**Background**

Contract assembly plants sort, load and join small parts by hand at benches. An operator that runs its own lines, and pays for its own repairs, wants a four-axis SCARA robot arm that stands on the bench. It is a cheap product, so price decides most choices, but worn items must be replaceable on site by the plant's fitters. Volume is 1,000 arms a year.

**Goals**

- Reach 610 mm, and pick as close as 250 mm from the first axis, over a 240° fan.
- Carry up to 6 kg, tool included.
- With 6 kg at full reach, swing 90° in 0.6 s, once every 1.5 s.
- Vertical stroke of at least 180 mm at 1 m/s, with 100 N of push for press fits.
- Give a tool of 0.05 kg m² a half turn in 0.5 s.
- Return to a point within ±0.05 mm.
- Hold the load when power fails.
- Keep its positions for a year without mains.
- Let a fitter replace the moving cables without dismantling a drive.

**Constraints**

- Bolts to existing tables with four M8 screws on a 130 mm square.
- Existing tools clamp on a 20 mm round shank, over 25 mm of length, with a screw on a flat.
- Tools need two 4 mm air lines and eight signal wires at the outer arm.
- Runs from a separate 220 V control cabinet, with 800 W of motors in all.
- At most 620 mm high above the table, and under 20 kg, so that two people can place it.
- Withstands a 150 N push by hand, from the side, near its highest point.
- Dry factory hall, 5 to 40 °C, light dust, two shifts a day.

**Design reasoning**

### What the swing asks of the two arm joints

J1 is the shoulder, J2 the elbow, J3 the lift and J4 the roll. The hardest case is the 90° swing, stretched, with 6 kg.

- The load adds 6 × 0.61² = 2.2 kg m². I estimate 2.3 for the arm, so 4.5 in all.
- 90° in 0.6 s needs 4 × 1.57 / 0.6² = 17.5 rad/s², which is 79 N m at J1. Every 1.5 s, that is 79 × √(0.6/1.5) = 50 N m on average.
- J2 must keep the forearm straight meanwhile: about 30 N m at peak, 19 on average.

A 200 W motor at J1 would give 0.64 × 80 × 0.7 = 36 N m, too little. A 400 W motor gives 71, and the reducer's own rating cuts that to 63 N m, with 137 at peak. At J2, 200 W through 50:1 gives 22 N m, with 56 at peak. With two 100 W motors for the quill, the 800 W are used up.

### Choices that shape the arm

| Question | Chosen | Alternative, and why it loses |
|---|---|---|
| Arm reducers | Strain wave units with their own crossed roller bearings, 80:1 and 50:1 | Planetary: 3 arcminutes of play is 0.53 mm at 610 mm |
| J2 motor | On the forearm, over its joint | In the base: saves 0.85 × 0.335² = 0.1 kg m² of 4.5, but needs belts through the shoulder |
| Lift and roll | One screw-spline shaft with two rotary nuts | Separate screw and guide: a second slide and a moving carriage in a narrow nose |
| Roll reduction | Two belt stages, 72:18 and 44:16 | One stage from 16 teeth: 176 teeth at 5 mm pitch is a 280 mm wheel |
| Cables | Outside, in an arched conduit | Through the joints: the motor shafts fill the axes, and a cable change would open the drives |

The links are 335 and 275 mm. The arch costs some travel: where both joints turn the same way, the controller lowers the elbow's limit from 152° to as little as 138°, with no hard stop to guard that corner; what keeps the forearm off the conduit if the controller fails is still to be designed. The inner radius there is 226 mm, elsewhere 159 mm.

### A quill that lifts and turns

The tool shank fixes the quill at 20 mm. The spline nut sits in the forearm's nose. The ball nut hangs above it from a plate on four pillars, nose to nose, which keeps the stack short. The ball nut alone lifts; both nuts together turn.

**Lift.** The lead is 20 mm and the belt 34:24. The push is 0.32 × 1.42 × 0.9 × 2π / 0.02 = 128 N, rated at 125. A 1:1 belt would give only 90 N. At 1.1 m/s the motor turns at 55 × 60 × 1.42 = 4,680 rpm, below its 6,000.

**Roll.** The half turn needs 50 rad/s² × 0.05 = 2.5 N m. The drive gives 0.32 × 11 × 0.9 = 3.2, and 9.6 at peak. That peak pulls 9.6 / 0.035 = 274 N on the last belt, so both roll belts are 15 mm wide.

**Power failure.** With 6.8 kg hanging, the ball nut feels 67 × 0.02 / 2π = 0.21 N m, or 0.15 at the motor. The brake holds 0.5. The load could still screw the quill down through a free spline nut, so the roll motor has a brake too.

### Castings, and what 1,000 a year allows

| Pieces | Material | Process |
|---|---|---|
| Base, inner link, forearm chassis | aluminium A356 | gravity die cast, milled, powder coated |
| Cover, cover lugs | ABS | injection moulded |
| Nut cover | aluminium A380 | die cast |
| Panels, bracket, tray | steel DC01 | laser cut, bent where needed, zinc plated |
| Motor plates, brake plate | mild steel S235 | laser cut, motor plates bent |
| Motor seat, pillars, nut pulleys, collar | aluminium 6061-T6 | turned, milled where needed |
| Lift pulley | aluminium 7075-T6 | turned, milled |
| Nut plate, countershaft frame | aluminium 6061-T6 | milled |
| Countershaft, stop plug | steel C45 | turned; shaft ground |
| Stop buffers | NBR | moulded |

This volume pays for moulds for the castings, the plastic pieces and the stop buffers; nearly all the rest is cut, bent, turned or milled on standard machines. On the three large castings the outer faces have at least 1.5° of draft, and the main seats 1.5 mm of stock. Walls are 6 mm in the base and 5 mm in link and chassis. After milling and before coating, the sharp outer edges of base and link are broken by 0.5 mm, as hands meet them; the model leaves them sharp, so their drawings must say so.

The link is a ribbed channel, 57 mm deep and open below. The lift's peak thrust of 375 N bends it with 375 × 0.473 = 177 N m at the first cross rib. The section modulus there is about 8,000 mm³, so the stress is about 22 MPa.

Motors, reducers, quill, belts, bearings and connectors are bought.

### Cables that a fitter can change

Ten lines run in the conduit and fill 40 % of its 18 mm bore. The harness is made on the bench and plugs in at both ends. The lift motor sits deep in the chassis, so its leads end at couplers on the cable bracket, in reach once the cover is off.

The plugs in the foot are reached from below, so the arm must come off its table. Stretched and without its tool, it has its centre of mass about 270 mm in front of J1, while the foot ends at 73, so it would topple. Each plant therefore needs a padded prop, 135 mm high, and an open steel stand with four M8 threads on the table's square; neither is drawn yet. The prop goes under the elbow, at 335 mm, before the screws come out. Two people then lift the arm onto the stand, which is clamped to a bench. One holds it at the elbow until the other has bolted it down, and only then does anyone reach under it. On the way back one holds it again while the other takes the screws out, and it goes onto the prop until it is bolted to its table.

Two 2.4 Ah cells keep the turn counts at 0.2 mA. One alone lasts 12,000 hours. They sit in a drawer and are changed one at a time.

### Building it, and taking it apart

1. Bolt the J1 motor seat to the base, both reducers to the link, and the link to the seat. Fit the J1 motor from below.
2. Add chassis and J2 motor, then countershaft, roll motor, spline nut and their belts, and the lift motor.
3. Lower the quill with ball nut, plate and lift belt. Lay the lift pulley in the belt's loop and slide it onto its motor shaft.
4. Fit brake, bracket, harness and cover. Close the base and slide the cells in last.

Slots and a push screw tension each motor's belt. The spline belt and the lift belt surround the quill, so renewing either means lifting it out. I accept that for the short stack.

### Does it meet the brief?

| Target | Verdict |
|---|---|
| Reach 610, inner 250 mm, 240° fan | Met: 610, 226 at worst, 268° |
| 6 kg; 90° in 0.6 s every 1.5 s | To be tested: the motors average 50 of 71 N m at J1 and 19 of 22 at J2, but with the arm's inertia estimated and the rotor's left out; while it runs, the J1 reducer bears 79 N m, over its rated 63, so its life has to be worked out |
| 180 mm stroke, 1 m/s, 100 N | Speed and push met: 1.1 m/s, 125 N. The 200 mm stroke runs from 144 mm above the table top to 56 below it, so 180 mm needs the work beside the table or in a cut-out; the operator has yet to say if that suits |
| Half turn in 0.5 s | Met: 2.5 of 3.2 N m |
| ±0.05 mm | To be tested |
| Load held without power | Met: 0.15 of 0.5 N m at the lift motor, 0.02 of 0.32 at the roll motor |
| Positions kept for a year | Met: 12,000 h on one cell |
| Cable change without dismantling a drive | Met: plugs, push-in air unions and an earth screw at each end; but the arm must be unbolted from its table to reach the plugs in the foot, and J2 to J4 need their zeros set again, as their encoders lose the cells meanwhile; unbolted, the arm can topple, so a prop holds it before the screws come out, and a stand during the work |
| Worn items replaced on site | To be tried with fitters: the cover comes right off only over the harness's freed end in the foot, so a belt change may take the arm off its table too |
| Table and tool | Met: 130 mm square; 20 mm shank with a 26 mm flat |
| Air and signals | Met: two 4 mm lines, eight cores |
| 220 V, 800 W | Met: 400 + 200 + 2 × 100 = 800 W, all 220 V motors |
| Height 620 mm, mass 20 kg | Mass met: 17 kg estimated. Height not shown: 553 mm at the cover but, by estimate, 590 at the conduit's crown with J1 at its end; if the first arm measures over 620, the conduit must be shortened |
| 150 N push | Missed: the cover may pass its lasting-load stress from about 115 N, so its tower needs a thicker wall or ribs, worked out for 150 N before the mould is cut, at some cost in weight and room inside; 4 mm all round instead of 3 would leave the nut plate only 0.3 mm |
| Heat, dust and two shifts | To be tested |
| Cheap product | Not costed: parts, moulds and assembly must be priced before release |

The weak spots still open:

- The rubber stops take about 5 J at J1 and 10 J at J2. A J1 runaway at full speed carries ½ × 4.5 × 7.3² = 120 J, so the drives must slow the arm near its ends. After a hard hit the cap is renewed and the reducer checked. In a runaway the drives may be what has failed, so before release the J1 and J2 stops must be made to hold the arm at full speed. That is missed so far: the travel and force it takes, and the caps, lugs and base bar to bear them, have to be worked out. The arm must run only inside a guard that keeps people out of its reach on all sides: 656 mm from J1 at the nose, and more where the tool stands out further. The guard belongs to the bench, so the operator must be asked for it, and the cabinet must keep it locked until the arm stands still; the model has neither guard nor lock.
- At peak torque the last roll belt pulls 274 N, which is just over its estimated working pull of 270 N. The roll drive's peak must come down to 8 N m, which pulls 229 N; the half turn needs 2.5.
- With the quill fully down, the swing puts 6 × 17.5 × 0.61 = 64 N on a 257 mm overhang. It bends by 0.23 mm or more, as the load hangs below its end, and must settle before a pick.
- The link's floor ring at J2 is 17.5 mm thick as cast and needs chills. The first casting will be sectioned.
- Open with the toolmakers: the base's shut-off, draft on the nut cover, the cover lug's gate and a sharp corner in the cover. Cooling of the power couplers and finger room at the plugs also need a check.

The model doesn't have these changes yet: a cover tower that bears the 150 N push, J1 and J2 stops that hold the arm at full speed, a safeguard that keeps the folded forearm off the conduit if the controller fails, and a roll drive peak of 8 N m.

design.py (build123d, millimetres) builds the pieces and their assembly, and ends with product, the parts list, where each made piece names the folder of its shop programs. Its other words: bodies: what moves as one, the first standing still; joins: how the copies of a body hold; joints: a tree, each at 0 in the pose drawn; stops: copies that meet at the end of a range; couples: gears, screws, belts and cables; cables: drawn only; order: each copy with the way it comes from, and how far; show: about six seconds of the product at work; stands: false if it is held, hung or bolted down; mounted: what a wall, door or bench holds; yearly: how many are made in a year; spec: the ratings, loads, sizes and flows of such a product; drives: what moves each axis; tools: tool points with their payload; unit: two parts of one bought reducer or screw. Part 1 of 4:

FILE: design.py
"""Economy four-axis SCARA robot, 610 mm reach. The arm is stretched along +x; heights are above the table."""

import functools
import math
from collections import namedtuple

from build123d import *


def tan(angle):
    return math.tan(math.radians(angle))


def polar(radius, angle, centre=(0, 0)):
    return centre[0] + radius * math.cos(math.radians(angle)), centre[1] + radius * math.sin(math.radians(angle))


def bolt_circle(diameter, count, start=0, centre=(0, 0)):
    return [polar(diameter / 2, start + 360 * k / count, centre) for k in range(count)]


def around(centre, points):
    return [(centre[0] + x, centre[1] + y) for x, y in points]


def both_sides(*points):
    return [(x, side * y) for x, y in points for side in (1, -1)]


# ---- Axes
LINK, FOREARM = 335, 275  # J1 to J2, J2 to the quill
SHOULDER_RANGE, ELBOW_RANGE, ROLL_RANGE = 134, 152, 360
# Where shoulder and elbow turn the same way, the forearm folds back toward the conduit. Between these two shoulder angles the controller's elbow limit on that side
# falls evenly from the full range to the folded one, and stays there beyond: the tower keeps 10 off the arch, and the forearm 35 off the sleeve and its fitting
FOLDED_SHOULDER, FOLDED_ELBOW_RANGE = (20, 80), 138
LIFT_UP, LIFT_DOWN, LIFT_OVERRUN = 35, 165, 2  # the controller keeps to a stroke of 200; the bumpers touch so far beyond it
QUILL = (FOREARM, 0)

# ---- Threads and shop sizes
PITCH = {3: 0.5, 4: 0.7, 5: 0.8}
CLEARANCE = {3: 3.4, 4: 4.5, 5: 5.5}
COUNTERBORE = {3: 6, 4: 7.6, 5: 9}
CLINCH_HOLE = {3: 4.2, 4: 5.4}
COUNTERSUNK_D = {3: 6.72, 4: 8.96}  # ISO 10642
STOCK, CAST_DRAFT, LEAD_IN, PILOT_PLAY = 1.5, 1.5, 0.5, 0.03
GLAND_D, GLAND_PITCH, GLAND_L = 32, 1.5, 11  # M32 x 1.5, IEC 60423
THREAD_L = {"cap": 6.2, "boss": 8.5, "shoulder ring": 9.2, "elbow ring": 8, "motor": 10.2, "seat": 10, "floor": 7, "buffer": 11, "deck": 11.5, "nut cover": 7, "pillar": 14, "shaft": 10, "countershaft": 9, "hub": 6, "nose": 8}

# ---- Servo motors, with the usual 60 and 40 mm flanges
Frame = namedtuple("Frame", "size flange_t pilot_d pilot_h pcd screw shaft_d shaft_l")
FRAME_60, FRAME_40 = Frame(60, 7, 50, 3, 70, 5, 14, 30), Frame(40, 5, 30, 2.5, 46, 4, 8, 25)
SHOULDER_MOTOR_L, ELBOW_MOTOR_L, LIFT_MOTOR_L, ENCODER_L = 92, 73, 66, 20
MOTOR_BRAKE_L = 35  # the roll motor has its brake built in, between stator and encoder
ROLL_MOTOR_L = LIFT_MOTOR_L + MOTOR_BRAKE_L
PLUG, POWER_PLUG_Z, ENCODER_PLUG_Z = (10, 14, 12), 36, 10  # proud, wide, high; from the motor's end
OUTLET = (6, 14, 10)  # the lift motor hangs deep in the chassis, so it is the type with flying leads: these leave through fixed outlets
KEY_W, KEY_L, KEY_SUNK, KEY_Z, SHAFT_FLAT = 5, 16, 3, 21, 0.5  # DIN 6885 A
MOTOR_60_HOLES, MOTOR_40_HOLES = bolt_circle(FRAME_60.pcd, 4, 45), bolt_circle(FRAME_40.pcd, 2, 45)

# ---- Hat-type strain wave units with crossed roller bearing, sizes 25 and 20
Gear = namedtuple("Gear", "od spline_d height ring_z cup_d ring_pcd spline_pcd screw spline_seal hat_seal ratio")
SHOULDER_GEAR, ELBOW_GEAR = Gear(110, 85, 34, 7, 63.4, 102, 77, 4, 67, 90, 80), Gear(90, 70, 29, 6, 50.8, 84, 62, 3, 54, 75, 50)
RING_SCREWS, SPLINE_SCREWS, SPLINE_THREAD_L = 12, 16, 11
CORD, SEAL_GROOVE, SEAL_LEAD_IN = 1.5, (2, 1.15), 0.3
PILOT_SEAL_D = FRAME_60.pilot_d + 2 * SEAL_GROOVE[0]  # an O-ring round each arm motor's pilot keeps the grease in
MOTOR_GAP, GEAR_PILOT_H = 15, 2  # motor flange to circular spline
HUB_D, HUB_Z = 31, FRAME_60.shaft_l - MOTOR_GAP
WASHER_D, WASHER_T, WASHER_HOLES = 30, 3, bolt_circle(23, 4, 45)

# ---- Base
FOOT, FOOT_X, FOOT_T, FOOT_R, FOOT_BULGE, FOOT_BLEND = 160, -21, 10, 8, 73, 3
MOUNT_PITCH, MOUNT_D, SPOT_D, SPOT_Z = 130, 9, 16, 9  # four M8
MOUNT_HOLES = both_sides((FOOT_X - MOUNT_PITCH / 2, MOUNT_PITCH / 2), (FOOT_X + MOUNT_PITCH / 2, MOUNT_PITCH / 2))
DOWEL_D, DOWEL_DEPTH, DOWEL_HOLES = 6, 6, both_sides((FOOT_X, 73))  # 6 H7
BASE_R, BASE_DRAFT, SHOULDER_Z, SHOULDER_EDGE = 67.5, 3.5, 88, 2.5
CONE_R, NECK_R, NECK_Z, BASE_TOP = 60, 53.5, 122, 136
BOX_W, BOX_END, BOX_R, BOX_BLEND, BOX_TOP, BOX_SLOPE_X = 104, -142, 26, 14, 113, (-82, -40)
PANEL_X, EAVE_Z, EAVE_LAND, EAVE_ANGLE = FOOT_X - FOOT / 2, 71, 4, 28
SLEEVE_X, SLEEVE_PAD_R, SLEEVE_Z = -110, 24, 121
STOP_X, STOP_R, STOP_EDGE, STOP_ROOT, STOP_WEB_W = (-103, -76), 3, 1, 2, 12  # the J1 stop: a bar across the box, as high as the sleeve's pad
BASE_WALL, NECK_BORE, NECK_RING_Z = 6, 88, 119
WINDOW_W, WINDOW_Z, WINDOW_R = 68, (8, 69), 6
FLOOR_RECESS, FLOOR_T, FLOOR_LAP, FLOOR_X, FLOOR_R = 4, 2, 2, -98, 9
FLOOR_Z = FLOOR_RECESS - FLOOR_T
FLOOR_HOLES = both_sides((-88, 49.5), polar(65, 100), polar(65, 30))
SEAT_D, SEAT_SPIGOT, SEAT_HOLES, SEAT_SUNK = 108, 3, bolt_circle(96, 8, 22.5), 6.5
EARTH_BOSSES, EARTH_BOSS_D, EARTH_BOSS_Z = both_sides((-80, 39.5)), 10, (30, 43)
SEAT_Z = BASE_TOP - SEAT_SPIGOT
SHOULDER_GEAR_Z = SEAT_Z + MOTOR_GAP

# ---- Connector panel, with a drawer for the cells; places on the panel are (y, z)
PANEL_W, PANEL_Z, PANEL_T, PANEL_R = 92, (5, 70.5), 2, 4
PANEL_HOLES = [(y, z) for y in (-39.5, 39.5) for z in (19, 60)]
POWER_AT, ENCODER_AT = (-18, 32.5), (-22, 58)
USER_AT, AIR_AT, EARTH_AT = (-1.5, 59), [(24.5, 59), (11.5, 48.5)], (27, 44.5)
POWER_D, ENCODER_D, SMALL_D, PANEL_PLAY = 25, 16, 12, 0.3
TRAY_T, TRAY_Y, TRAY_Z, TRAY_W, TRAY_END, TRAY_SLOT_Z, TRAY_FLANGE_Z = 2, 16, 10, 32, -41, 31, 40
TRAY_AT, OUTSIDE_X = (TRAY_Y, 36), PANEL_X - PANEL_T
HOLDER, HOLDER_X, HOLDER_FLOOR, CELL_D, CELL_L, CELL_PITCH = (58, 32, 17), -70, 3, 14.3, 50.3, 15.4  # two AA cells
HOLDER_HOLES = [(-15, -CELL_PITCH / 2), (15, CELL_PITCH / 2)]

# ---- Junction plate, on three bosses under the J1 motor. Encoder board and couplers hang from it, with their plugs toward the open foot
JUNCTION_Z, JUNCTION_T, JUNCTION_R, JUNCTION_REAR_X, JUNCTION_CORNER = 36, 2, 57, (-40, -30), 3  # it is cut back further on +y, where the encoder leads come down
JUNCTION_HOLES, JUNCTION_BOSS_D, JUNCTION_BOSS_H = [polar(51.5, turn) for turn in (0, 90, 270)], 10, 13
JUNCTION_TOP = JUNCTION_Z + JUNCTION_T
BOARD, BOARD_AT, BOARD_LIFT = (44, 60, 1.6), (2, 23), 8
BOARD_HOLES = both_sides((-17.5, 25.5), (17.5, 25.5))
BOARD_SEAT = Pos(*BOARD_AT, JUNCTION_TOP - BOARD_LIFT) * Rot(0, 0, 90) * Rot(180, 0, 0)
HEADER_H, ENCODER_HEADERS, TRUNK_HEADER, CELL_HEADER = 8, [(4, y) for y in (18, 6, -6, -18)], (-16, -1), (17.5, 0)  # JST PH
MOTOR_COUPLER, SIGNAL_COUPLER, COUPLER_X, MOTOR_COUPLER_Y, SIGNAL_COUPLER_Y = (28, 10, 11), (24, 10, 16), -26, (-17, -28, -39), -6
PEGS, PEG_HOLE, PEG_BARB, PEG_TIP = [(-8, 0), (8, 0)], 4, 0.35, 1.6

# ---- Conduit
SLEEVE_D, SLEEVE_BORE, SLEEVE_TOP = 40, 24, 240
SLEEVE_L, SLEEVE_RELIEF, SLEEVE_SOCKET_L = SLEEVE_TOP - SLEEVE_Z, (29.6, 3), 17
FITTING_D, FITTING_RING_D, FITTING_H, CONDUIT_D, CONDUIT_X = 44, 48, 31, 22, -58
LATCH_W, LATCH_Z = 8, (7, 14, 24)  # two catches on each fitting's cap
CONDUIT_BORE, BUNDLE_R = 18, 6.5  # nine lines lie round the earth lead
ARCH_R, ARCH_Z = (LINK + CONDUIT_X - SLEEVE_X) / 2, 337  # a half circle from fitting to fitting

# ---- Inner link
LINK_R, LINK_WAIST = (61, 51), -1350  # round ends, and the radius of the hollow flanks
LINK_Z, LINK_TOP, LINK_BOSS_Z, LINK_END_Z = 139, 196, 123, 135
LINK_KEEL_X = (80, 130, 200, 290)  # where the lower edge turns
LINK_CROWN_Z, LINK_CROWN, LINK_EDGE = 183, (4, 0.5), 2.5
BAND_STEP, BAND_Z, LIP_X, LIP_Z = 1.2, 160, 212, 146
RECESS_X, RECESS_W, RECESS_DEPTH, RECESS_SLOPE = (128, 255), 28, 1, 65  # a shallow panel along the top
LINK_WALL, LINK_RIB, POCKET_R, LINK_RIB_X = 5, 4, 5, (137, 187, 237, 287)
GEAR_ROOM, GEAR_PILOT_L, LINK_BORE = 0.5, 7, 56
SHOULDER_HAT_Z, ELBOW_HAT_Z = SHOULDER_GEAR_Z + SHOULDER_GEAR.height, 151
ELBOW_GEAR_Z = ELBOW_HAT_Z + ELBOW_GEAR.height
CAP_D, CAP_T, CAP_PLAY, CAP_HOLES = 82, 3, 0.3, bolt_circle(71, 4, 0)
GASKET_D, GASKET_T, GASKET_STEP = 64, 1, 0.8  # the cap seats on metal, with the gasket in a step inside its screws

# ---- J1 and J2 stops: a solid cast lug in a rubber cap, 90 Shore A; its screw only keeps the cap on
# At the end of the range each cap stands 2 off, twice the scatter of the cast faces and the rubber. They take 5 and 10 J; a harder hit uses up the cap and ends on the lug.
Buffer = namedtuple("Buffer", "stop offset flank nose height neck wall lug_end root screw sleeve")
SHOULDER_BUFFER = Buffer(135.5, BOX_W / 2 - (LINK_Z - FOOT_T) * tan(BASE_DRAFT), (63, 102), 139, 30, 11, 5, 110, 0, (121, 0), 20)
ELBOW_BUFFER = Buffer(153, 43.3, (115, 142), 190, 20, 0, 6, 154, 2, (165, 0), 12)
BUFFER_R, BUFFER_EDGE, BUFFER_NECK_STEP, BUFFER_FLOOR = 4, 1.5, 2, 2
STOP_RIB, BUFFER_BOSS_W, BUSH_D, BUSH_SEAT_D, BUFFER_SINK_D = 6.5, 12, 12, 11.7, 16.5

# ---- Zeros: a 4 mm gauge pin goes through a hole of the link into one of the base, with J1 at SHOULDER_ZERO, or of the forearm, with J2 at 0
# The roll is at 0 with the quill's flat square to the fin under the nose; the lift is set with a gauge block between collar and fin.
ZERO_D, ZERO_DEPTH, SHOULDER_ZERO, SHOULDER_ZERO_R = 4, 8, -30, 65
ZERO_LUG, ZERO_LUG_D, ZERO_LUG_Z = polar(SHOULDER_ZERO_R, 180 - SHOULDER_ZERO), 10, 140
ZERO_MARK_D, ZERO_MARK_DEEP, ZERO_MARK_Z = 6, 1.5, 186  # a notch in the link's end, on its centre line
ELBOW_ZERO, ZERO_BOSS_D, ZERO_BOSS_H = (-63, 0), 11, 7

# ---- Forearm chassis; x from J2
TAIL_X, TAIL_R, NOSE_R, FLANK_R = -37, 57, 45.5, 650
CHASSIS_Z, SEAM_Z, SEAM_GAP, CHASSIS_EDGE = 200, 240, 0.5, 11
DECK_Z, CHASSIS_WALL, REBATE = 246, 5, 2.7
CHASSIS_FLOOR_Z, CHASSIS_RAW_Z = CHASSIS_Z + CHASSIS_WALL, DECK_Z + STOCK
ELBOW_BOSS_D, ELBOW_RING_D, ELBOW_RING_Z, MOTOR_POCKET, MOTOR_POCKET_R = 88, 94, 212, 69, 20
ELBOW_MOTOR_Z, STOP_BAND_X, STOP_BAND_Z = ELBOW_GEAR_Z + MOTOR_GAP, (141, 176), 208  # a thicker band of floor carries the J2 stop
LUG_W, PILLAR_LUG_W, NOSE_BOSS_D, NOSE_BLOCK_X, EARTH_LUG = 12, 14, 74, 258, (-80, 0)
NUT_COVER_D, NUT_COVER_BORE, NUT_COVER_T, NUT_COVER_HOLES = 74, 41, 2.5, bolt_circle(64, 3, 60)
FIN_X, FIN_H, FIN_T = (22, 25, 34.5), (15, 6), 4.5

# ---- Cover
COVER_WALL, COVER_DRAFT, SKIRT_STEP, COVER_EDGE, COVER_LIP = 3, 1.85, 1.2, 5, 2.2
SKIRT_LINE = ((102, 255), (151, 276))
LEDGE_Z, LEDGE_ANGLE, LEDGE_R = 293, 12.5, 22
TOWER_X, TOWER_LEAN, TOWER_R, TOWER_FLANK_R, WAIST_Z = 119, 11.3, 28, 880, (410, 452)
ROOF_Z, ROOF_ANGLE, CROWN_X, CROWN_R, CROWN_Z = 548, 4.5, 198, 26, 553
HUMP_STEP, HUMP_Z, HUMP_ANGLE, HUMP_EDGE = 3.2, 334, 14, 7
WELL, WELL_DRAFT, WELL_OPENING = (CONDUIT_X, 29, 30, 36, 400), 3, (11, 76, 42, 8)

# ---- Cover lugs: bonded inside the skirt, screwed to from below
COVER_LUG_X, COVER_LUG_INSET, COVER_LUG_SINK, GLUE_GAP = 166, 16, 4.5, 0.05
COVER_LUG_W, COVER_LUG_H, COVER_LUG_T, COVER_LUG_WEB, COVER_LUG_DRAFT = 24, 24, 3.3, 2.8, 1
INSERT_D, INSERT_L, INSERT_BOSS = 5, 8, (10.5, 10)  # knurled brass, M4

# ---- Cable bracket
BRACKET_T, BRACKET_Z, BRACKET_W, BRACKET_FOOT_W = 2, 308, 84, 113
BRACKET_X, BRACKET_FOOT_X, BRACKET_TAIL_R = (-52, 52), (-14, 42), 25
BRACKET_HOLES, COVER_HOLES = both_sides((-6, 50.5), (34, 50.5)), both_sides((-10, 27.5), (42, 26.5))
LAMP_AT, BUTTON_AT, ARM_USER_AT, ARM_AIR_AT = (-15, -11), (-15, 11), (12, 0), both_sides((38, 10))
ARM_COUPLER_X, ARM_COUPLER_Z = -10, 282  # on the inside of one leg
ENCODER_COUPLER, LIFT_COUPLER_X, LIFT_COUPLER_Z = (24, 10, 10), 14, (284, 264)  # for the lift motor's power and encoder leads, on the outside of the other

# ---- Screw-spline quill, 20 h7, and its rotary nuts
QUILL_D, QUILL_BORE, QUILL_Z, QUILL_L = 20, 10, 109, 394.5
QUILL_FLAT, QUILL_FLAT_L = 1, 26  # the tool's clamp bears on it
COLLAR_D, COLLAR_T, COLLAR_Z, COLLAR_TURN, COLLAR_SLIT, COLLAR_SCREW_X, COLLAR_SEAT_Y = 40, 12, 146, -155, 1.5, 15, 5
COLLAR_SCREW = Pos(COLLAR_SCREW_X, COLLAR_SEAT_Y, COLLAR_T / 2) * Rot(-90, 0, 0)
LEAD, HELIX_Z, HELIX_TURNS, BALL_D, BALL_PCD = 20, 236, 14, 3.2, 20.8  # the track runs out at the top end
BALL_ROWS = [polar(BALL_PCD / 2, ridge + side) for ridge in (60, 180, 300) for side in (-16, 16)]
NUT_D, NUT_NOSE, SPLINE_NUT_L, BALL_NUT_L = 43.5, 18, 63, 48
RING_D, RING_L, RING_FLANGE_D, RING_FLANGE_T = 56, 21, 72, 6
RING_HOLES, NOSE_HOLES = bolt_circle(64, 6, 30), bolt_circle(36, 6)
PILLAR_D, PILLAR_L, PILLARS = 12, 53, both_sides((240, 42.5), (213, 47))
SPIGOT_D, SPIGOT_PLAY, SPIGOT_L, SPIGOT_DEPTH = 8, 0.02, 4, 4.5  # 8 H7/f7 at both ends of each pillar centres the ball nut on the spline nut
NUT_PLATE_Z, NUT_PLATE_T, NUT_PLATE_R = DECK_Z + PILLAR_L, 10, 37.5
NUT_PLATE_HOLES, NUT_PLATE_RIM = around((-FOREARM, 0), PILLARS), 6

# ---- Lift stops: a rubber ring, 90 Shore A, at each end. Going up it meets the spline nut, backed by the collar and a circlip.
# Going down it meets the ball nut, backed by a plug screwed into the quill; a PTFE washer keeps the nut from locking itself on it.
BUMPER_D, BUMPER_BORE, BUMPER_T = 35, 19.6, 6
QUILL_GROOVE, QUILL_CLIP_LUG, QUILL_CLIP_GAP = (19, 1.3), 4, 3.6  # DIN 471, 20 x 1.2
STOP_PLUG_D, STOP_PLUG_T, STUD_D, STUD_PITCH, STOP_STUD_L, STUD_RELIEF, STOP_PLUG_KEY = 36, 4, 12, 1, 13, (10.5, 2), 6  # M12 x 1
THRUST_WASHER, QUILL_THREAD_L = (20.2, 36, 1.5), 15

# ---- Belt drives, HTD 3M and 5M
Tooth = namedtuple("Tooth", "pitch back land half depth groove_r tip_round")  # the belt's tooth as (half width, depth), then the pulley's groove
HTD_3M = Tooth(3, 0.8, 0.38, ((0.33, 1.13), (0.67, 0.88), (0.85, 0.49), (0.9, 0.12), (1.11, 0)), 1.3, 0.95, 0.3)
HTD_5M = Tooth(5, 1.17, 0.57, ((0.57, 1.95), (1.15, 1.52), (1.46, 0.85), (1.55, 0.2), (1.91, 0)), 2.2, 1.6, 0.48)
Belt = namedtuple("Belt", "tooth teeth width large small heading z")
LIFT_BELT = Belt(HTD_5M, 95, 9, 34, 24, 169.5, 285.25)
SPLINE_BELT = Belt(HTD_5M, 64, 15, 44, 16, 180, 265.5)
ROLL_BELT = Belt(HTD_3M, 110, 15, 72, 18, 199.5, 218.65)
PULLEY_WEB, PULLEY_BORE, SPLINE_PULLEY_Z, SPLINE_PULLEY_SINK_D = 4, 24, (-7, 10), 48
SCREW_PULLEY_Z, SCREW_PULLEY_FLANGE_D = (-9.5, 1), 58
LIFT_PULLEY_Z, LIFT_PULLEY_FACE, LIFT_PULLEY_FLANGE, LIFT_PULLEY_HUB = 280, 10.5, (42, 1.5), (22, 9)
FLANGE_SEAT_D, FLANGE_PRESS = 30, 0.07  # the lower flange is pressed on once the teeth are cut
SQUARE, SQUARE_D, SQUARE_L, LIFT_SET_SCREW_Z = 12, 15.6, 9, 15
Stock = namedtuple("Stock", "tooth teeth face flange_d flange_t hub_d hub_l bore keyed dish", defaults=[0])
ROLL_PULLEY = Stock(HTD_3M, ROLL_BELT.small, 16.3, 21, 1.2, 16, 7.5, 8, False)
COUNTER_WHEEL = Stock(HTD_3M, ROLL_BELT.large, 16.3, 73, 1.2, 15, 2.5, 10, True, 6)
DISH_D = 36  # the wheel's hub stands in a dish, into which the frame's boss reaches
COUNTER_PINION = Stock(HTD_5M, SPLINE_BELT.small, 17, 28, 1.5, 15, 5, 10, True)


def pitch_r(tooth, teeth):
    return teeth * tooth.pitch / (2 * math.pi)


def belt_run(belt):
    """The pitch radii, the distance between the axes, and the slant of the straight runs."""
    r1, r2, centres = pitch_r(belt.tooth, belt.large), pitch_r(belt.tooth, belt.small), 100
    for _ in range(20):
        slant = math.asin((r1 - r2) / centres)
        centres = (belt.teeth * belt.tooth.pitch - r1 * (math.pi + 2 * slant) - r2 * (math.pi - 2 * slant)) / (2 * math.cos(slant))
    return r1, r2, centres, slant


def tooth_offset(belt, turn):
    """How far along the belt its first tooth lies, with the large pulley turned so."""
    r1, _, _, slant = belt_run(belt)
    return (math.pi / 2 - slant - math.radians(turn - belt.heading)) * r1 % belt.tooth.pitch


def small_turn(belt, turn):
    """The turn at which the small pulley's grooves take the belt's teeth."""
    _, r2, centres, slant = belt_run(belt)
    return belt.heading + math.degrees(math.pi / 2 - slant - (tooth_offset(belt, turn) - centres * math.cos(slant)) % belt.tooth.pitch / r2)


def flange_z(belt, pulley, side):
    """The outer face of the upper (1) or lower (-1) flange."""
    return belt.z + side * (pulley.face / 2 + pulley.flange_t)


def hub_end_z(belt, pulley, side=1):
    return flange_z(belt, pulley, side) + side * (pulley.hub_l - pulley.dish)


LIFT_MOTOR = polar(belt_run(LIFT_BELT)[2], LIFT_BELT.heading, QUILL)
COUNTER = polar(belt_run(SPLINE_BELT)[2], SPLINE_BELT.heading, QUILL)
ROLL_MOTOR = polar(belt_run(ROLL_BELT)[2], ROLL_BELT.heading, COUNTER)
LIFT_TURN, COUNTER_TURN = small_turn(LIFT_BELT, 0), small_turn(SPLINE_BELT, 0)
ROLL_TURN = small_turn(ROLL_BELT, COUNTER_TURN)

# ---- Motor plates, brake and countershaft
PLATE_T, PLATE_OUTLINE, PLATE_R = 4, ((-38.5, 19), (-5, 32.5), (5, 32.5), (23, 22), (40, 7)), 3
PLATE_SPAN, PLATE_SLOT, PLATE_LUG_X, PLATE_LUG_W, PLATE_LUG_H, TENSION_Z = 31, 8.5, -44, 16, 18, -11
PLATE_SLOTS, STANDOFFS = [(PLATE_SPAN, 0), *both_sides((-PLATE_SPAN, 12))], both_sides((0, 27))
PLATE_MOTOR_HOLES = [(x, -y) for x, y in MOTOR_40_HOLES]
LIFT_PLATE = Pos(*LIFT_MOTOR, 273) * Rot(0, 0, LIFT_BELT.heading - 180)
ROLL_PLATE = Pos(*ROLL_MOTOR, 237) * Rot(0, 0, ROLL_BELT.heading - 180)
STANDOFF_L, BRAKE_PLATE_T, BRAKE_PLATE_R, BRAKE_PLATE_BORE = 25, 3, 25.5, 18
BRAKE_D, BRAKE_L, BRAKE_DISC, BRAKE_HOLES = 46, 25, 4, bolt_circle(40, 3, 60)
BEARING_BORE, BEARING_D, BEARING_W, COUNTER_SHOULDER_D = 10, 26, 8, 13  # bearing 6000
BEARING_SEAT_D, JOURNAL_D, PULLEY_SEAT_D = BEARING_D + 0.01, BEARING_BORE + 0.01, BEARING_BORE - 0.01  # H7, m5 and g6
BEARING_Z = [hub_end_z(ROLL_BELT, COUNTER_WHEEL) - DECK_Z, hub_end_z(SPLINE_BELT, COUNTER_PINION, -1) - DECK_Z - BEARING_W]  # each against a pulley's hub
FRAME_T, FRAME_D, FRAME_LIP, FRAME_LIP_D, FRAME_END_R, FRAME_SLOT = 9, 35, 1.5, 22, 8, 9.5
FRAME_DROP, FRAME_SLOTS = FRAME_LIP - BEARING_Z[0], both_sides((0, 47))
FRAME_POSTS = around(COUNTER, FRAME_SLOTS)
WAVE_D, WAVE_T, WAVE_H = (21.4, 25.6), 0.3, 1.4  # it preloads both bearings with 40 N
CIRCLIP_T, CIRCLIP_GROOVE, CIRCLIP_Z = 1.2, (27.2, 1.3), BEARING_Z[1] + BEARING_W + WAVE_H  # DIN 472, 26 x 1.2
STACK_Z = (flange_z(ROLL_BELT, COUNTER_WHEEL, -1) - DECK_Z, flange_z(SPLINE_BELT, COUNTER_PINION, 1) - DECK_Z)
END_WASHER_D, END_WASHER_T, END_GAP = 15, 2.5, 0.5  # a screw in each end of the shaft draws pulley and inner ring against the shoulder
SMALL_KEY_W, SMALL_KEY_L, SMALL_KEY_SUNK, SMALL_KEY_Z = 3, 12, 1.8, (-28.5, 16)  # DIN 6885 A

# ---- Fasteners: head diameter, height and key size
CAP_HEAD = {3: (5.5, 3, 2.5), 4: (7, 4, 3), 5: (8.5, 5, 4)}  # ISO 4762
BUTTON_HEAD = {3: (5.7, 1.65, 2), 4: (7.6, 2.2, 2.5), 5: (9.5, 2.75, 3)}  # ISO 7380
PLAIN_WASHER = {4: (4.3, 9, 0.8), 5: (5.3, 10, 1)}  # ISO 7089
LARGE_WASHER = (5.3, 15, 1)  # ISO 7093 M5
CLINCH_BODY, CLINCH_SHANK = {3: (6.3, 1.5), 4: (7.9, 2)}, 0.9
M4_FLATS, TENSION_L, STUD_L, BUSH_BORE = 7, 16, 8, 5.3

# ---- Insides of the bought units
RUN_PLAY, CORNER_RELIEF = 0.03, 5.5
FLEX_WALL, HAT_T, GENERATOR_Z, ROLLER = 0.8, 4, (2, 11), 4
RACE_D, RACE_Z, INNER_RING_D = 49, (-11, 2), 15.1
CIRCLIP_WIDTH, CIRCLIP_GAP = 2.8, 5.3

# ---- Panel parts: thread, pitch, barrel length, the nut's width and height, and the head's outline as (radius, z)
Panel = namedtuple("Panel", "d pitch barrel across nut head")
POWER_SOCKET = Panel(POWER_D, 1.5, 14, 30, 4, ((14.5, 0), (14.5, 2), (11, 2), (11, 18), (11.5, 18), (11.5, 44), (10.8, 46), (9.8, 46), (9.8, 36)))
ENCODER_SOCKET = Panel(ENCODER_D, 1, 12, 20, 3, ((9.5, 0), (9.5, 2), (7, 2), (7, 18), (7.5, 18), (7.5, 50), (6.5, 52), (5.5, 52), (5.5, 42)))
USER_SOCKET = Panel(SMALL_D, 1, 12, 14, 2, ((7.5, 0), (7.5, 8), (7, 8.5), (6, 8.5), (6, 2), (4.2, 2), (4.2, 7)))
AIR_UNION = Panel(SMALL_D, 1, 16, 14, 2, ((7.5, 0), (7.5, 5), (6, 5), (6, 9), (4, 9), (4, 10), (5, 10), (5, 11)))
LAMP = Panel(SMALL_D, 1, 24, 14, 2, ((7, 0), (7, 1.5), (6.5, 2), (4, 2), (3.5, 3), (2, 3.5)))
BUTTON = Panel(SMALL_D, 0.75, 18, 14, 2, ((7, 0), (7, 1), (6.5, 1.5), (4.5, 1.5), (4.5, 0), (5, 0), (5, -3)))
AIR_D, LOCK_NUT, RING_NUT_SLOT = 4, (36, 6), (3, 1.5)
TERMINAL_RING, TERMINAL_T, TERMINAL_X, TERMINAL_BARREL = 8.5, 0.8, 7.5, (4.9, 13)
HEADER_PITCH, HEADER_W, ENCODER_POLES, TRUNK_POLES, CELL_POLES = 2, 4.5, 7, 11, 3
CONTACT_T, CONTACT_PRESS, CELL_BAY, CELL_ROWS = 0.4, 0.3, 14.6, (-CELL_PITCH / 2, CELL_PITCH / 2)

UPRIGHT, HANGING = (Align.CENTER, Align.CENTER, Align.MIN), (Align.CENTER, Align.CENTER, Align.MAX)
FLIP = Rot(180, 0, 0)


# ======== Shared features


def from_above(points, z):
    return [Pos(x, y, z) for x, y in points]


def from_below(points, z):
    return [Pos(x, y, z) * FLIP for x, y in points]


def on_panel(points, x):
    """Places on the base's rear face, with z pointing out of it."""
    return [Pos(x, y, z) * Rot(0, -90, 0) for y, z in points]


def carried(place, points):
    return [tuple((place * Pos(x, y)).position)[:2] for x, y in points]


def ring_holes(gear, centre=(0, 0)):
    return bolt_circle(gear.ring_pcd, RING_SCREWS, 180 / RING_SCREWS, centre)


def spline_holes(gear):
    return bolt_circle(gear.spline_pcd, SPLINE_SCREWS, 180 / SPLINE_SCREWS)


def half_section(*points):
    """A polygon of (radius, z), to be revolved about z."""
    with BuildSketch(Plane.XZ) as section:
        Polygon(*points, align=None)
    return section.sketch


def side_view(points, rounds=()):
    """A polygon of (x, z); rounds are (corner, radius)."""
    with BuildSketch(Plane.XZ) as view:
        Polygon(*points, align=None)
        for corner, radius in rounds:
            fillet(view.vertices().sort_by_distance((*points[corner], 0))[0], radius)
    return view.sketch


def flank_centre(x0, r0, x1, r1, flank):
    """The centre of the arc that touches two round ends on their +y side."""
    d0, d1 = abs(flank - r0), abs(flank - r1)
    along = ((x1 - x0) ** 2 + d0**2 - d1**2) / (2 * (x1 - x0))
    return Vector(x0 + along, -math.copysign(math.sqrt(d0**2 - along**2), flank))


def arc_outline(x0, r0, x1, r1, flank, inset=0, z=0):
    """Two round ends on the x axis, joined by tangent arcs that bulge (flank > 0) or are hollow."""
    centre = flank_centre(x0, r0, x1, r1, flank)
    a, m, b = [centre + (Vector(x, 0) - centre).normalized() * abs(flank - inset) for x in (x0, (x0 + x1) / 2, x1)]
    with BuildSketch(Plane.XY.offset(z)) as plan:
        with BuildLine():
            ThreePointArc((a.X, -a.Y), (m.X, -m.Y), (b.X, -b.Y))
            ThreePointArc((b.X, -b.Y), (x1 + r1 - inset, 0), b)
            ThreePointArc(b, m, a)
            ThreePointArc(a, (x0 - r0 + inset, 0), (a.X, -a.Y))
        make_face()
    return plan.sketch.face()


def slot(a, b, width):
    """A round-ended strip with its two centres at a and b."""
    a, b = Vector(a), Vector(b)
    with BuildSketch() as strip:
        with Locations((a + b) / 2):
            SlotCenterToCenter((b - a).length, width, rotation=math.degrees(math.atan2((b - a).Y, (b - a).X)))
    return strip.sketch


def corners(sketch):
    """The vertices at which a sketch's outline has a kink."""
    ends = [(e.position_at(t), e.tangent_at(t)) for e in sketch.edges() for t in (0, 1)]
    ways = lambda v: [way for place, way in ends if (place - Vector(v)).length < 1e-4]
    return [v for v in sketch.vertices() if abs(ways(v)[0].dot(ways(v)[1])) < 0.9999]


def drilled_depth(m, depth):
    return depth + 1.6 * PITCH[m]


@functools.cache
def tapped_hole(m, depth):
    """A blind thread below z = 0, with the tap drill's run-on and point."""
    core, end = (m - PITCH[m]) / 2, -drilled_depth(m, depth)
    with BuildPart() as hole:
        revolve(half_section((0, 0), (m / 2, 0), (m / 2, -depth), (core, -depth), (core, end), (0, end - core / tan(70))), Axis.Z)
    return hole.part


@functools.cache
def bore(d, depth, lead_in=LEAD_IN, above=10):
    """A flat-bottomed bore below z = 0, with its lead-in."""
    with BuildPart() as hole:
        revolve(half_section((0, above), (d / 2 + lead_in, above), (d / 2 + lead_in, 0), (d / 2, -lead_in), (d / 2, -depth), (0, -depth)), Axis.Z)
    return hole.part


@functools.cache
def counterbored_hole(m, sunk, depth):
    with BuildPart() as hole:
        Cylinder(COUNTERBORE[m] / 2, sunk, align=HANGING)
        Cylinder(CLEARANCE[m] / 2, depth, align=HANGING)
    return hole.part


@functools.cache
def countersunk_hole(depth, m=3):
    r, cone = CLEARANCE[m] / 2, (COUNTERSUNK_D[m] - CLEARANCE[m]) / 2
    with BuildPart() as hole:
        revolve(half_section((0, 0), (r + cone, 0), (r, -cone), (r, -depth), (0, -depth)), Axis.Z)
    return hole.part


def cored_hole(d, mouth_z, floor_z, blind=False):
    """The drafted cone that the die leaves where a bore of diameter d is machined."""
    r = d / 2 - STOCK
    with BuildPart() as core:
        revolve(half_section((0, mouth_z), (r, mouth_z), (r - abs(mouth_z - floor_z) * tan(CAST_DRAFT), floor_z), (0, floor_z)), Axis.Z)
        if blind:
            fillet(core.edges().filter_by(GeomType.CIRCLE).sort_by(SortBy.RADIUS)[0], POCKET_R - 2)
    return core.part


def spline_sink(gear):
    return gear.screw + 0.5


# ======== Base


def base_plan(z, inset=0):
    inset += (z - FOOT_T) * tan(BASE_DRAFT)
    with BuildSketch(Plane.XY.offset(z)) as plan:
        with Locations((BOX_END + inset, 0)):
            Rectangle(-BOX_END - inset, BOX_W - 2 * inset, align=(Align.MIN, Align.CENTER))
        fillet(plan.vertices().group_by(Axis.X)[0], BOX_R - inset)
        Circle(BASE_R - inset)
        fillet(corners(plan.sketch_local), BOX_BLEND + inset)
    return plan.sketch


def eave_view(x, z, land):
    """What lies behind the rear face and under the overhang."""
    return side_view([(x + (z + 40) * tan(CAST_DRAFT), -40), (x, z), (x - land, z), (x - land - 60, z + 60 * tan(EAVE_ANGLE)), (x - land - 60, -40)])


def base_body(wall, low):
    """The base's outer shape, or with a wall the room in it."""
    top, shoulder, (x0, x1) = BOX_TOP - wall, SHOULDER_Z - wall, BOX_SLOPE_X
    with BuildPart() as body:
        extrude(base_plan(low, wall), BOX_TOP + 5 - low, taper=BASE_DRAFT)
        extrude(side_view([(-160, top), (x0 - wall / 4, top), (x1 - wall / 4, shoulder), (90, shoulder), (90, 150), (-160, 150)], [(1, 25 - wall), (2, 30 + wall)]), 100, both=True, mode=Mode.SUBTRACT)
        fillet(rim_edges(body, shoulder - 1), SHOULDER_EDGE)
        if wall:
            extrude(side_view([(PANEL_X + wall, -40), (PANEL_X + wall, EAVE_Z + 1), (PANEL_X + wall - 60, EAVE_Z + 1 + 60 * tan(EAVE_ANGLE)), (-160, -40)], [(1, 8)]), 100, both=True, mode=Mode.SUBTRACT)
            revolve(half_section((0, shoulder - 6), (CONE_R - wall + 0.5, shoulder - 6), (NECK_R - wall, NECK_RING_Z - 3), (NECK_BORE / 2 - STOCK, NECK_RING_Z), (0, NECK_RING_Z)), Axis.Z)
        else:
            revolve(half_section((0, shoulder - 4), (CONE_R + 0.5, shoulder - 4), (NECK_R, NECK_Z), (NECK_R - 0.5, BASE_TOP + STOCK), (0, BASE_TOP + STOCK)), Axis.Z)
    return body.part


def rim_edges(part, low):
    """The edges above low in which upright walls meet faces that run straight across the arm."""
    across = [f for f in part.faces() if f.geom_type in (GeomType.PLANE, GeomType.CYLINDER) and abs(f.normal_at().Y) < 1e-6 and f.center().Z > low]
    edges = [e for f in across for e in f.edges()]
    return [e for e in edges if edges.count(e) == 1]


def base_stop():
    """The bar's cheeks go on from the box's flanks; a web ties it to the neck."""
    (x0, x1), low = STOP_X, SHOULDER_Z + BASE_WALL
    grow = (SLEEVE_Z - low) * tan(BASE_DRAFT)
    with BuildPart() as stop:
        with BuildSketch(Plane.XY.offset(low)) as plan:
            with Locations(((x0 + x1) / 2, 0)):
                Rectangle(x1 - x0 + 2 * grow, BOX_W - 2 * (low - FOOT_T) * tan(BASE_DRAFT))
            with Locations((x1, 0)):
                Rectangle(-x1 - NECK_BORE / 2, STOP_WEB_W + 2 * grow, align=(Align.MIN, Align.CENTER))
            fillet(plan.vertices(), STOP_R + grow)
        extrude(amount=SLEEVE_Z - low, taper=BASE_DRAFT)
        fillet(stop.faces().sort_by(Axis.Z)[-1].edges(), STOP_EDGE)
    return stop.part


@functools.cache
def base_skin():
    with BuildPart() as skin:
        add(base_body(0, -STOCK))
        add(base_stop())
        fillet([e for e in skin.edges(Select.NEW) if abs(e.center().Y) < STOP_WEB_W and e.center().X > sum(STOP_X) / 2], STOP_ROOT)
        with Locations((SLEEVE_X, 0, BOX_TOP - 6)):
            Cone(SLEEVE_PAD_R + 1, SLEEVE_PAD_R, SLEEVE_Z + STOCK - BOX_TOP + 6, align=UPRIGHT)
        with BuildSketch(Plane.XY.offset(-STOCK)) as foot:
            with Locations((FOOT_X - STOCK, 0)):
                Rectangle(FOOT + 2 * STOCK, FOOT)
            fillet(foot.vertices().group_by(Axis.X)[0], FOOT_R + 4 * STOCK)  # once the rear is faced, these match the front corners
            Circle(FOOT_BULGE)
            fillet(corners(foot.sketch_local), FOOT_R)
        extrude(amount=FOOT_T + STOCK, taper=BASE_DRAFT)
        extrude(base_eave(), 100, both=True, mode=Mode.SUBTRACT)
        deck = skin.faces().filter_by(Plane.XY).filter_by_position(Axis.Z, FOOT_T - 0.1, FOOT_T + 0.1).edges()
        fillet([e for e in deck if PANEL_X < e.center().X < 0 and abs(e.center().Y) < BASE_R or abs(e.center().X - BASE_R) < 0.1], FOOT_BLEND)
    return skin.part


def base_eave():
    return eave_view(PANEL_X - EAVE_LAND + 0.5, EAVE_Z, 0.5)


@functools.cache
def base_core(reach=STOCK):
    """The sand core; its prints reach out through floor, neck and sleeve pad."""
    with BuildPart() as core:
        add(base_body(BASE_WALL, -reach - 1))
        for x, d, top in ((0, NECK_BORE, BASE_TOP), (SLEEVE_X, GLAND_D - GLAND_PITCH, SLEEVE_Z)):
            with Locations((x, 0, BOX_TOP - BASE_WALL - 4)):
                Cylinder(d / 2 - STOCK, top + reach + 5 - BOX_TOP + BASE_WALL, align=UPRIGHT)
        with BuildSketch(Plane.XY.offset(EARTH_BOSS_Z[1])):
            add([slot((x, y), (x, 2 * y), EARTH_BOSS_D) for x, y in EARTH_BOSSES])
        extrude(amount=EARTH_BOSS_Z[0] - STOCK - EARTH_BOSS_Z[1], mode=Mode.SUBTRACT)
        with BuildSketch(Plane.XY.offset(JUNCTION_TOP - STOCK)):
            add([slot((x, y), (2 * x, 2 * y), JUNCTION_BOSS_D) for x, y in JUNCTION_HOLES])
        extrude(amount=JUNCTION_BOSS_H + STOCK, mode=Mode.SUBTRACT)
    return core.part


def floor_outline(play=0):
    with BuildSketch() as plan:
        add(base_plan(0, -FLOOR_LAP + FOOT_T * tan(BASE_DRAFT) + play))
        with Locations((FLOOR_X + play, 0)):
            Rectangle(100, FOOT, align=(Align.MAX, Align.CENTER), mode=Mode.SUBTRACT)
        fillet(corners(plan.sketch_local), FLOOR_R - play)
    return plan.sketch


def window_outline():
    with BuildSketch(Plane.YZ.offset(PANEL_X)) as window:
        with Locations((0, sum(WINDOW_Z) / 2)):
            RectangleRounded(WINDOW_W, WINDOW_Z[1] - WINDOW_Z[0], WINDOW_R)
    return window.sketch


def make_base():
    with BuildPart() as base:
        add(base_skin())
        add(base_core(), mode=Mode.SUBTRACT)
        Box(400, 200, 10, align=HANGING, mode=Mode.SUBTRACT)
        extrude(floor_outline(), FLOOR_RECESS, dir=(0, 0, 1), mode=Mode.SUBTRACT)
        with Locations(from_below(FLOOR_HOLES, FLOOR_RECESS)):
            add(tapped_hole(3, THREAD_L["floor"]), mode=Mode.SUBTRACT)
        with Locations(from_below(EARTH_BOSSES, EARTH_BOSS_Z[0])):
            Box(EARTH_BOSS_D + 2, EARTH_BOSS_D, STOCK, align=UPRIGHT, mode=Mode.SUBTRACT)
            add(tapped_hole(4, THREAD_L["boss"]), mode=Mode.SUBTRACT)
        with Locations(from_below(JUNCTION_HOLES, JUNCTION_TOP)):
            Cylinder(SPOT_D / 2, STOCK, align=UPRIGHT, mode=Mode.SUBTRACT)
            add(tapped_hole(4, THREAD_L["boss"]), mode=Mode.SUBTRACT)
        with Locations(from_below(DOWEL_HOLES, 0)):
            add(bore(DOWEL_D, DOWEL_DEPTH), mode=Mode.SUBTRACT)
        with Locations(from_above(MOUNT_HOLES, SPOT_Z)):
            Cylinder(SPOT_D / 2, FOOT_T, align=UPRIGHT, mode=Mode.SUBTRACT)
            Cylinder(MOUNT_D / 2, FOOT_T, align=HANGING, mode=Mode.SUBTRACT)
        with Locations((-SHOULDER_ZERO_R, 0, SLEEVE_Z)):
            Cylinder(ZERO_D / 2, ZERO_DEPTH, align=HANGING, mode=Mode.SUBTRACT)
        for x, r, z, d in ((0, NECK_R, BASE_TOP, NECK_BORE), (SLEEVE_X, SLEEVE_PAD_R, SLEEVE_Z, GLAND_D)):
            with Locations((x, 0, z)):
                Cylinder(r + 2, 5, align=UPRIGHT, mode=Mode.SUBTRACT)
                add(bore(d, 20), mode=Mode.SUBTRACT)
        with Locations(from_above(SEAT_HOLES, BASE_TOP)):
            add(tapped_hole(5, THREAD_L["seat"]), mode=Mode.SUBTRACT)
        with Locations((PANEL_X, 0, EAVE_Z)):
            Box(20, 200, 100, align=(Align.MAX, Align.CENTER, Align.MAX), mode=Mode.SUBTRACT)
        extrude(window_outline(), BASE_WALL + 1, mode=Mode.SUBTRACT)
        with Locations(on_panel(PANEL_HOLES, PANEL_X)):
            Cylinder(2, BASE_WALL + 2, align=HANGING, mode=Mode.SUBTRACT)
    return base.part


def make_bottom_plate():
    """A plain cover: no lead is tied to it."""
    with BuildPart() as plate:
        extrude(floor_outline(CAP_PLAY), FLOOR_T, dir=(0, 0, 1))
        with Locations(FLOOR_HOLES):
            Hole(CLEARANCE[3] / 2)
    return plate.part


def make_junction_plate():
    with BuildPart() as plate:
        with BuildSketch() as plan:
            Circle(JUNCTION_R)
            for x, side in zip(JUNCTION_REAR_X, (Align.CENTER, Align.MIN)):
                with Locations((x, 0)):
                    Rectangle(JUNCTION_R, 2 * JUNCTION_R, align=(Align.MAX, side), mode=Mode.SUBTRACT)
            fillet(corners(plan.sketch_local), JUNCTION_CORNER)
        extrude(amount=JUNCTION_T)
        with Locations(JUNCTION_HOLES):
            Hole(CLEARANCE[4] / 2)
        with Locations(carried(BOARD_SEAT, BOARD_HOLES)):
            Hole(CLINCH_HOLE[3] / 2)
        with Locations([peg for y in (*MOTOR_COUPLER_Y, SIGNAL_COUPLER_Y) for peg in around((COUPLER_X, y), PEGS)]):
            Hole(PEG_HOLE / 2)
    return plate.part


def make_connector_panel():
    """Lies flat: x and y here are y and z on the base."""
    with BuildPart() as panel:
        with BuildSketch():
            with Locations((0, sum(PANEL_Z) / 2)):
                RectangleRounded(PANEL_W, PANEL_Z[1] - PANEL_Z[0], PANEL_R)
            for places, d in (([POWER_AT], POWER_D + PANEL_PLAY), ([ENCODER_AT], ENCODER_D + PANEL_PLAY), ([USER_AT, *AIR_AT], SMALL_D + PANEL_PLAY), ([*PANEL_HOLES, EARTH_AT], CLEARANCE[4]), ([TRAY_AT], CLINCH_HOLE[3])):
                with Locations(places):
                    Circle(d / 2, mode=Mode.SUBTRACT)
            with Locations((TRAY_Y, TRAY_Z - PANEL_PLAY)):
                RectangleRounded(TRAY_W + 2 * PANEL_PLAY, TRAY_SLOT_Z - TRAY_Z + PANEL_PLAY, LEAD_IN, align=(Align.CENTER, Align.MIN), mode=Mode.SUBTRACT)
        extrude(amount=PANEL_T)
    return panel.part


def tray_floor():
    """The tray's flat floor, from the start of the bend."""
    with BuildSketch(Plane.XY.offset(TRAY_Z)) as floor:
        with Locations((TRAY_END, TRAY_Y)):
            Rectangle(TRAY_END - OUTSIDE_X - TRAY_T, TRAY_W, align=(Align.MAX, Align.CENTER))
        fillet(floor.vertices().group_by(Axis.X)[-1], 3)
    return floor.sketch


def make_battery_tray():
    """A drawer with a smooth underside: it slides in the panel's slot, and its flange closes that from outside."""
    x, z, t = OUTSIDE_X - TRAY_T, TRAY_Z, TRAY_T
    with BuildPart() as tray:
        extrude(tray_floor(), t)
        bend = side_view([(x, TRAY_FLANGE_Z), (x, z), (x + 4 * t, z), (x + 4 * t, z + t), (x + t, z + t), (x + t, TRAY_FLANGE_Z)], [(1, 2 * t), (4, t)])
        extrude(bend.moved(Pos(0, TRAY_Y)), TRAY_W / 2, both=True)
        with Locations(on_panel([TRAY_AT], x)):
            Cylinder(CLEARANCE[3] / 2, t, align=HANGING, mode=Mode.SUBTRACT)
        with Locations(from_above(around((HOLDER_X, TRAY_Y), HOLDER_HOLES), z)):
            Cylinder(1.5, t, align=UPRIGHT, mode=Mode.SUBTRACT)
    return tray.part


def make_encoder_board():
    with BuildPart() as board:
        with BuildSketch():
            Rectangle(*BOARD[:2])
            with Locations(BOARD_HOLES):
                Circle(1.6, mode=Mode.SUBTRACT)
        extrude(amount=BOARD[2])
    return board.part


def pilot_seal_step():
    """(radius, depth) from a motor's seat down into its pilot bore."""
    pilot, depth = FRAME_60.pilot_d / 2, SEAL_GROOVE[1]
    return [(PILOT_SEAL_D / 2, 0), (PILOT_SEAL_D / 2, depth), (pilot + SEAL_LEAD_IN, depth), (pilot, depth + SEAL_LEAD_IN)]

def make_motor_seat():
    """The J1 motor hangs under it, the circular spline stands on it."""
    gear, top, c = SHOULDER_GEAR, MOTOR_GAP + GEAR_PILOT_H, LEAD_IN
    pilot, spigot, rim, seat = FRAME_60.pilot_d / 2, (NECK_BORE - PILOT_PLAY) / 2, SEAT_D / 2, gear.spline_d / 2
    with BuildPart() as part:
        revolve(half_section(*pilot_seal_step()[::-1], (spigot - c, 0), (spigot, c), (spigot, SEAT_SPIGOT), (rim, SEAT_SPIGOT), (rim, top), (seat + c, top), (seat, top - c), (seat, MOTOR_GAP), (pilot, MOTOR_GAP)), Axis.Z)
        with Locations(from_above(SEAT_HOLES, top)):
            add(counterbored_hole(5, SEAT_SUNK, top), mode=Mode.SUBTRACT)
        with Locations(from_below(spline_holes(gear), 0)):
            add(counterbored_hole(gear.screw, spline_sink(gear), top), mode=Mode.SUBTRACT)
        with Locations(from_below(MOTOR_60_HOLES, 0)):
            add(tapped_hole(5, THREAD_L["motor"]), mode=Mode.SUBTRACT)
    return part.part


def make_generator_washer():
    with BuildPart() as washer:
        Cylinder(WASHER_D / 2, WASHER_T, align=UPRIGHT)
        Hole(CLEARANCE[4] / 2)
        with Locations(WASHER_HOLES):
            Hole(CLEARANCE[3] / 2)
    return washer.part


def make_conduit_sleeve():
    r, m, hole, (relief_d, relief_w) = SLEEVE_D / 2, GLAND_D / 2, SLEEVE_BORE / 2, SLEEVE_RELIEF
    low, high = -GLAND_L - 2, SLEEVE_L
    with BuildPart() as sleeve:
        revolve(half_section((hole + 1, low), (m - 1, low), (m, low + 1), (m, -relief_w), (relief_d / 2, -relief_w), (relief_d / 2, 0), (r - LEAD_IN, 0), (r, LEAD_IN), (r, high - LEAD_IN), (r - LEAD_IN, high),
                             (m, high), (m, high - SLEEVE_SOCKET_L), (hole, high - SLEEVE_SOCKET_L), (hole, low + 1)), Axis.Z)
    return sleeve.part


# ======== J1 and J2 stops


def buffer_plan(buffer, z, inset=0, end=None):
    """The cap's outline so far below the arm; its flanks lean as the base's do."""
    lean = 180 - buffer.stop
    flank = [polar(s, lean, polar(buffer.offset, lean - 90)) for s in buffer.flank]
    with BuildSketch(Plane.XY.offset(z)) as plan:
        Polygon(*[(x, -y) for x, y in flank], (buffer.nose, 0), *flank[::-1], align=None)
        if end:
            Rectangle(2 * end, 2 * buffer.nose, mode=Mode.INTERSECT)
        offset(amount=z * tan(BASE_DRAFT) - inset - BUFFER_R)
        offset(amount=BUFFER_R)
    return plan.sketch


def lug_plan(buffer, z, inset=0):
    return buffer_plan(buffer, z, buffer.wall + inset, buffer.lug_end + buffer.wall)


@functools.cache
def stop_lug(buffer):
    """The cast lug, below z = 0."""
    with BuildPart() as lug:
        extrude(lug_plan(buffer, 0), BUFFER_FLOOR - buffer.height, taper=BASE_DRAFT)
        fillet(lug.faces().sort_by(Axis.Z)[0].edges(), BUFFER_EDGE)
        if buffer.root:
            extrude(lug_plan(buffer, 0, -buffer.root), -2 * buffer.root, taper=35)
    return lug.part


def buffer_cap(buffer):
    """Goes over the lug from below; a steel bush in its nose takes the screw's pull."""
    with BuildPart() as cap:
        extrude(buffer_plan(buffer, -buffer.neck), buffer.neck - buffer.height, taper=BASE_DRAFT)
        fillet(cap.faces().sort_by(Axis.Z)[0].edges(), BUFFER_EDGE)
        if buffer.neck:
            extrude(buffer_plan(buffer, -buffer.neck, BUFFER_NECK_STEP), buffer.neck)
        add(stop_lug(buffer), mode=Mode.SUBTRACT)
        with Locations((*buffer.screw, -buffer.sleeve)):
            Cylinder(BUSH_SEAT_D / 2, buffer.sleeve, align=UPRIGHT, mode=Mode.SUBTRACT)
            Cylinder(BUFFER_SINK_D / 2, buffer.height, align=HANGING, mode=Mode.SUBTRACT)
    return cap.part


def make_shoulder_buffer():
    return buffer_cap(SHOULDER_BUFFER)


def make_elbow_buffer():
    return buffer_cap(ELBOW_BUFFER)


# ======== Inner link


def link_plan(z, inset=0, less=(0, 0)):
    return arc_outline(0, LINK_R[0] - less[0], LINK, LINK_R[1] - less[1], LINK_WAIST, inset + (z - LINK_Z) * tan(CAST_DRAFT), z)


def under_link():
    """What lies below the link's lower edge."""
    levels = (LINK_BOSS_Z, LINK_Z, LINK_Z, LINK_END_Z)
    return side_view([(-150, LINK_BOSS_Z), *zip(LINK_KEEL_X, levels), (LINK + 150, LINK_END_Z), (LINK + 150, 60), (-150, 60)], [(k, 40) for k in (1, 2, 3, 4)])


@functools.cache
def link_skin():
    low = LINK_BOSS_Z - 3
    with BuildPart() as skin:
        loft([link_plan(low), link_plan(LINK_CROWN_Z), link_plan(LINK_TOP, less=LINK_CROWN)], ruled=True)
        fillet(skin.faces().sort_by(Axis.Z)[-1].edges(), LINK_EDGE)
        loft([link_plan(z, less=(-BAND_STEP, BAND_STEP)) for z in (low, BAND_Z)], ruled=True)  # the band at J1 dies out along the flanks
        with BuildPart():
            loft([link_plan(z, -BAND_STEP) for z in (low, LIP_Z)], ruled=True)
            extrude(side_view([(-100, low), (LIP_X - 26, low), (LIP_X + 10, LIP_Z + 1), (-100, LIP_Z + 1)]), 100, both=True, mode=Mode.SUBTRACT)
        with Locations((*ZERO_LUG, low)):
            Cone(ZERO_LUG_D / 2 + 0.5, ZERO_LUG_D / 2 - 0.5, ZERO_LUG_Z - low, align=UPRIGHT)
        extrude(under_link(), 100, both=True, mode=Mode.SUBTRACT)
        with BuildSketch(Plane.XY.offset(LINK_TOP)):
            with Locations((sum(RECESS_X) / 2, 0)):
                RectangleRounded(RECESS_X[1] - RECESS_X[0], RECESS_W, 2 * POCKET_R)
        extrude(amount=-RECESS_DEPTH, taper=RECESS_SLOPE, mode=Mode.SUBTRACT)
    return skin.part


def link_bays(ribs):
    """The room between the two joints at the level of the lower edge, with or without ribs."""
    x, lug = LINK_RIB_X, lug_plan(SHOULDER_BUFFER, 0)
    with BuildSketch(Plane.XY.offset(LINK_Z)) as bays:
        add(link_plan(LINK_Z, LINK_WALL).moved(Pos(0, 0, -LINK_Z)))
        for centre, gear in ((0, SHOULDER_GEAR), (LINK, ELBOW_GEAR)):
            with Locations((centre, 0)):
                Circle(gear.od / 2 + GEAR_ROOM + LINK_WALL + 1, mode=Mode.SUBTRACT)
        if ribs:
            for a, b in (((0, 0), (x[0], 0)), ((x[0], -60), (x[0], 60)), ((x[0], -44), (x[1], 44)), ((x[1], 44), (x[2], -44)), ((x[2], -44), (x[3], 44))):
                a, b = Vector(a), Vector(b)
                with Locations((a + b) / 2):
                    Rectangle((b - a).length + 10 * (a.X > 0), LINK_RIB, math.degrees(math.atan2((b - a).Y, (b - a).X)), mode=Mode.SUBTRACT)
            add(lug, mode=Mode.SUBTRACT)  # the stop lug rises to the top wall, and is ribbed to both flanks
            with Locations((lug.edges().sort_by(Axis.Y)[-1].arc_center.X, 0)):
                Rectangle(STOP_RIB, 2 * LINK_R[0], mode=Mode.SUBTRACT)
            with Locations((x[0], 0)):
                Rectangle(x[0] - SHOULDER_BUFFER.lug_end + 1, BUFFER_BOSS_W, align=(Align.MAX, Align.CENTER), mode=Mode.SUBTRACT)
        fillet(corners(bays.sketch_local), POCKET_R if ribs else POCKET_R - 1)
    return bays.sketch


@functools.cache
def link_pockets():
    """The room that the lower half of the die makes between the ribs."""
    with BuildPart() as pockets:
        for bay in link_bays(True).faces():
            extrude(bay, LINK_TOP - LINK_WALL - LINK_Z, dir=(0, 0, 1), taper=CAST_DRAFT)
        fillet([e for e in pockets.edges() if e.center().Z > LINK_TOP - LINK_WALL - 0.01], 3)
        extrude(link_bays(False).face(), 25, dir=(0, 0, -1), taper=-CAST_DRAFT)
        with Locations((LINK + ELBOW_ZERO[0], ELBOW_ZERO[1], LINK_TOP - LINK_WALL)):
            Cone(ZERO_BOSS_D / 2, ZERO_BOSS_D / 2 + 1, ZERO_BOSS_H, align=HANGING, mode=Mode.SUBTRACT)
    return pockets.part


def link_lug():
    return stop_lug(SHOULDER_BUFFER).moved(Pos(0, 0, LINK_Z))


def link_cores():
    """The cored seats of the reducers: those drawn from below, and those drawn from above."""
    shoulder, elbow = [gear.od + 2 * GEAR_ROOM for gear in (SHOULDER_GEAR, ELBOW_GEAR)]
    return ([cored_hole(shoulder, LINK_BOSS_Z, SHOULDER_HAT_Z - STOCK, True), cored_hole(LINK_BORE, SHOULDER_HAT_Z - STOCK, LINK_TOP)],
            [core.moved(Pos(LINK, 0)) for core in (cored_hole(elbow, LINK_TOP, ELBOW_HAT_Z + STOCK, True), cored_hole(LINK_BORE, ELBOW_HAT_Z + STOCK, LINK_END_Z))])


@functools.cache
def link_casting():
    below, above = link_cores()
    with BuildPart() as casting:
        add(link_skin())
        add([link_pockets(), *below, *above], mode=Mode.SUBTRACT)
        add(link_lug())
    return casting.part


def zero_mark():
    """The centre of the notch's floor."""
    return LINK + LINK_R[1] - (ZERO_MARK_Z - LINK_Z) * tan(CAST_DRAFT) - ZERO_MARK_DEEP + ZERO_MARK_D / 2, 0, ZERO_MARK_Z
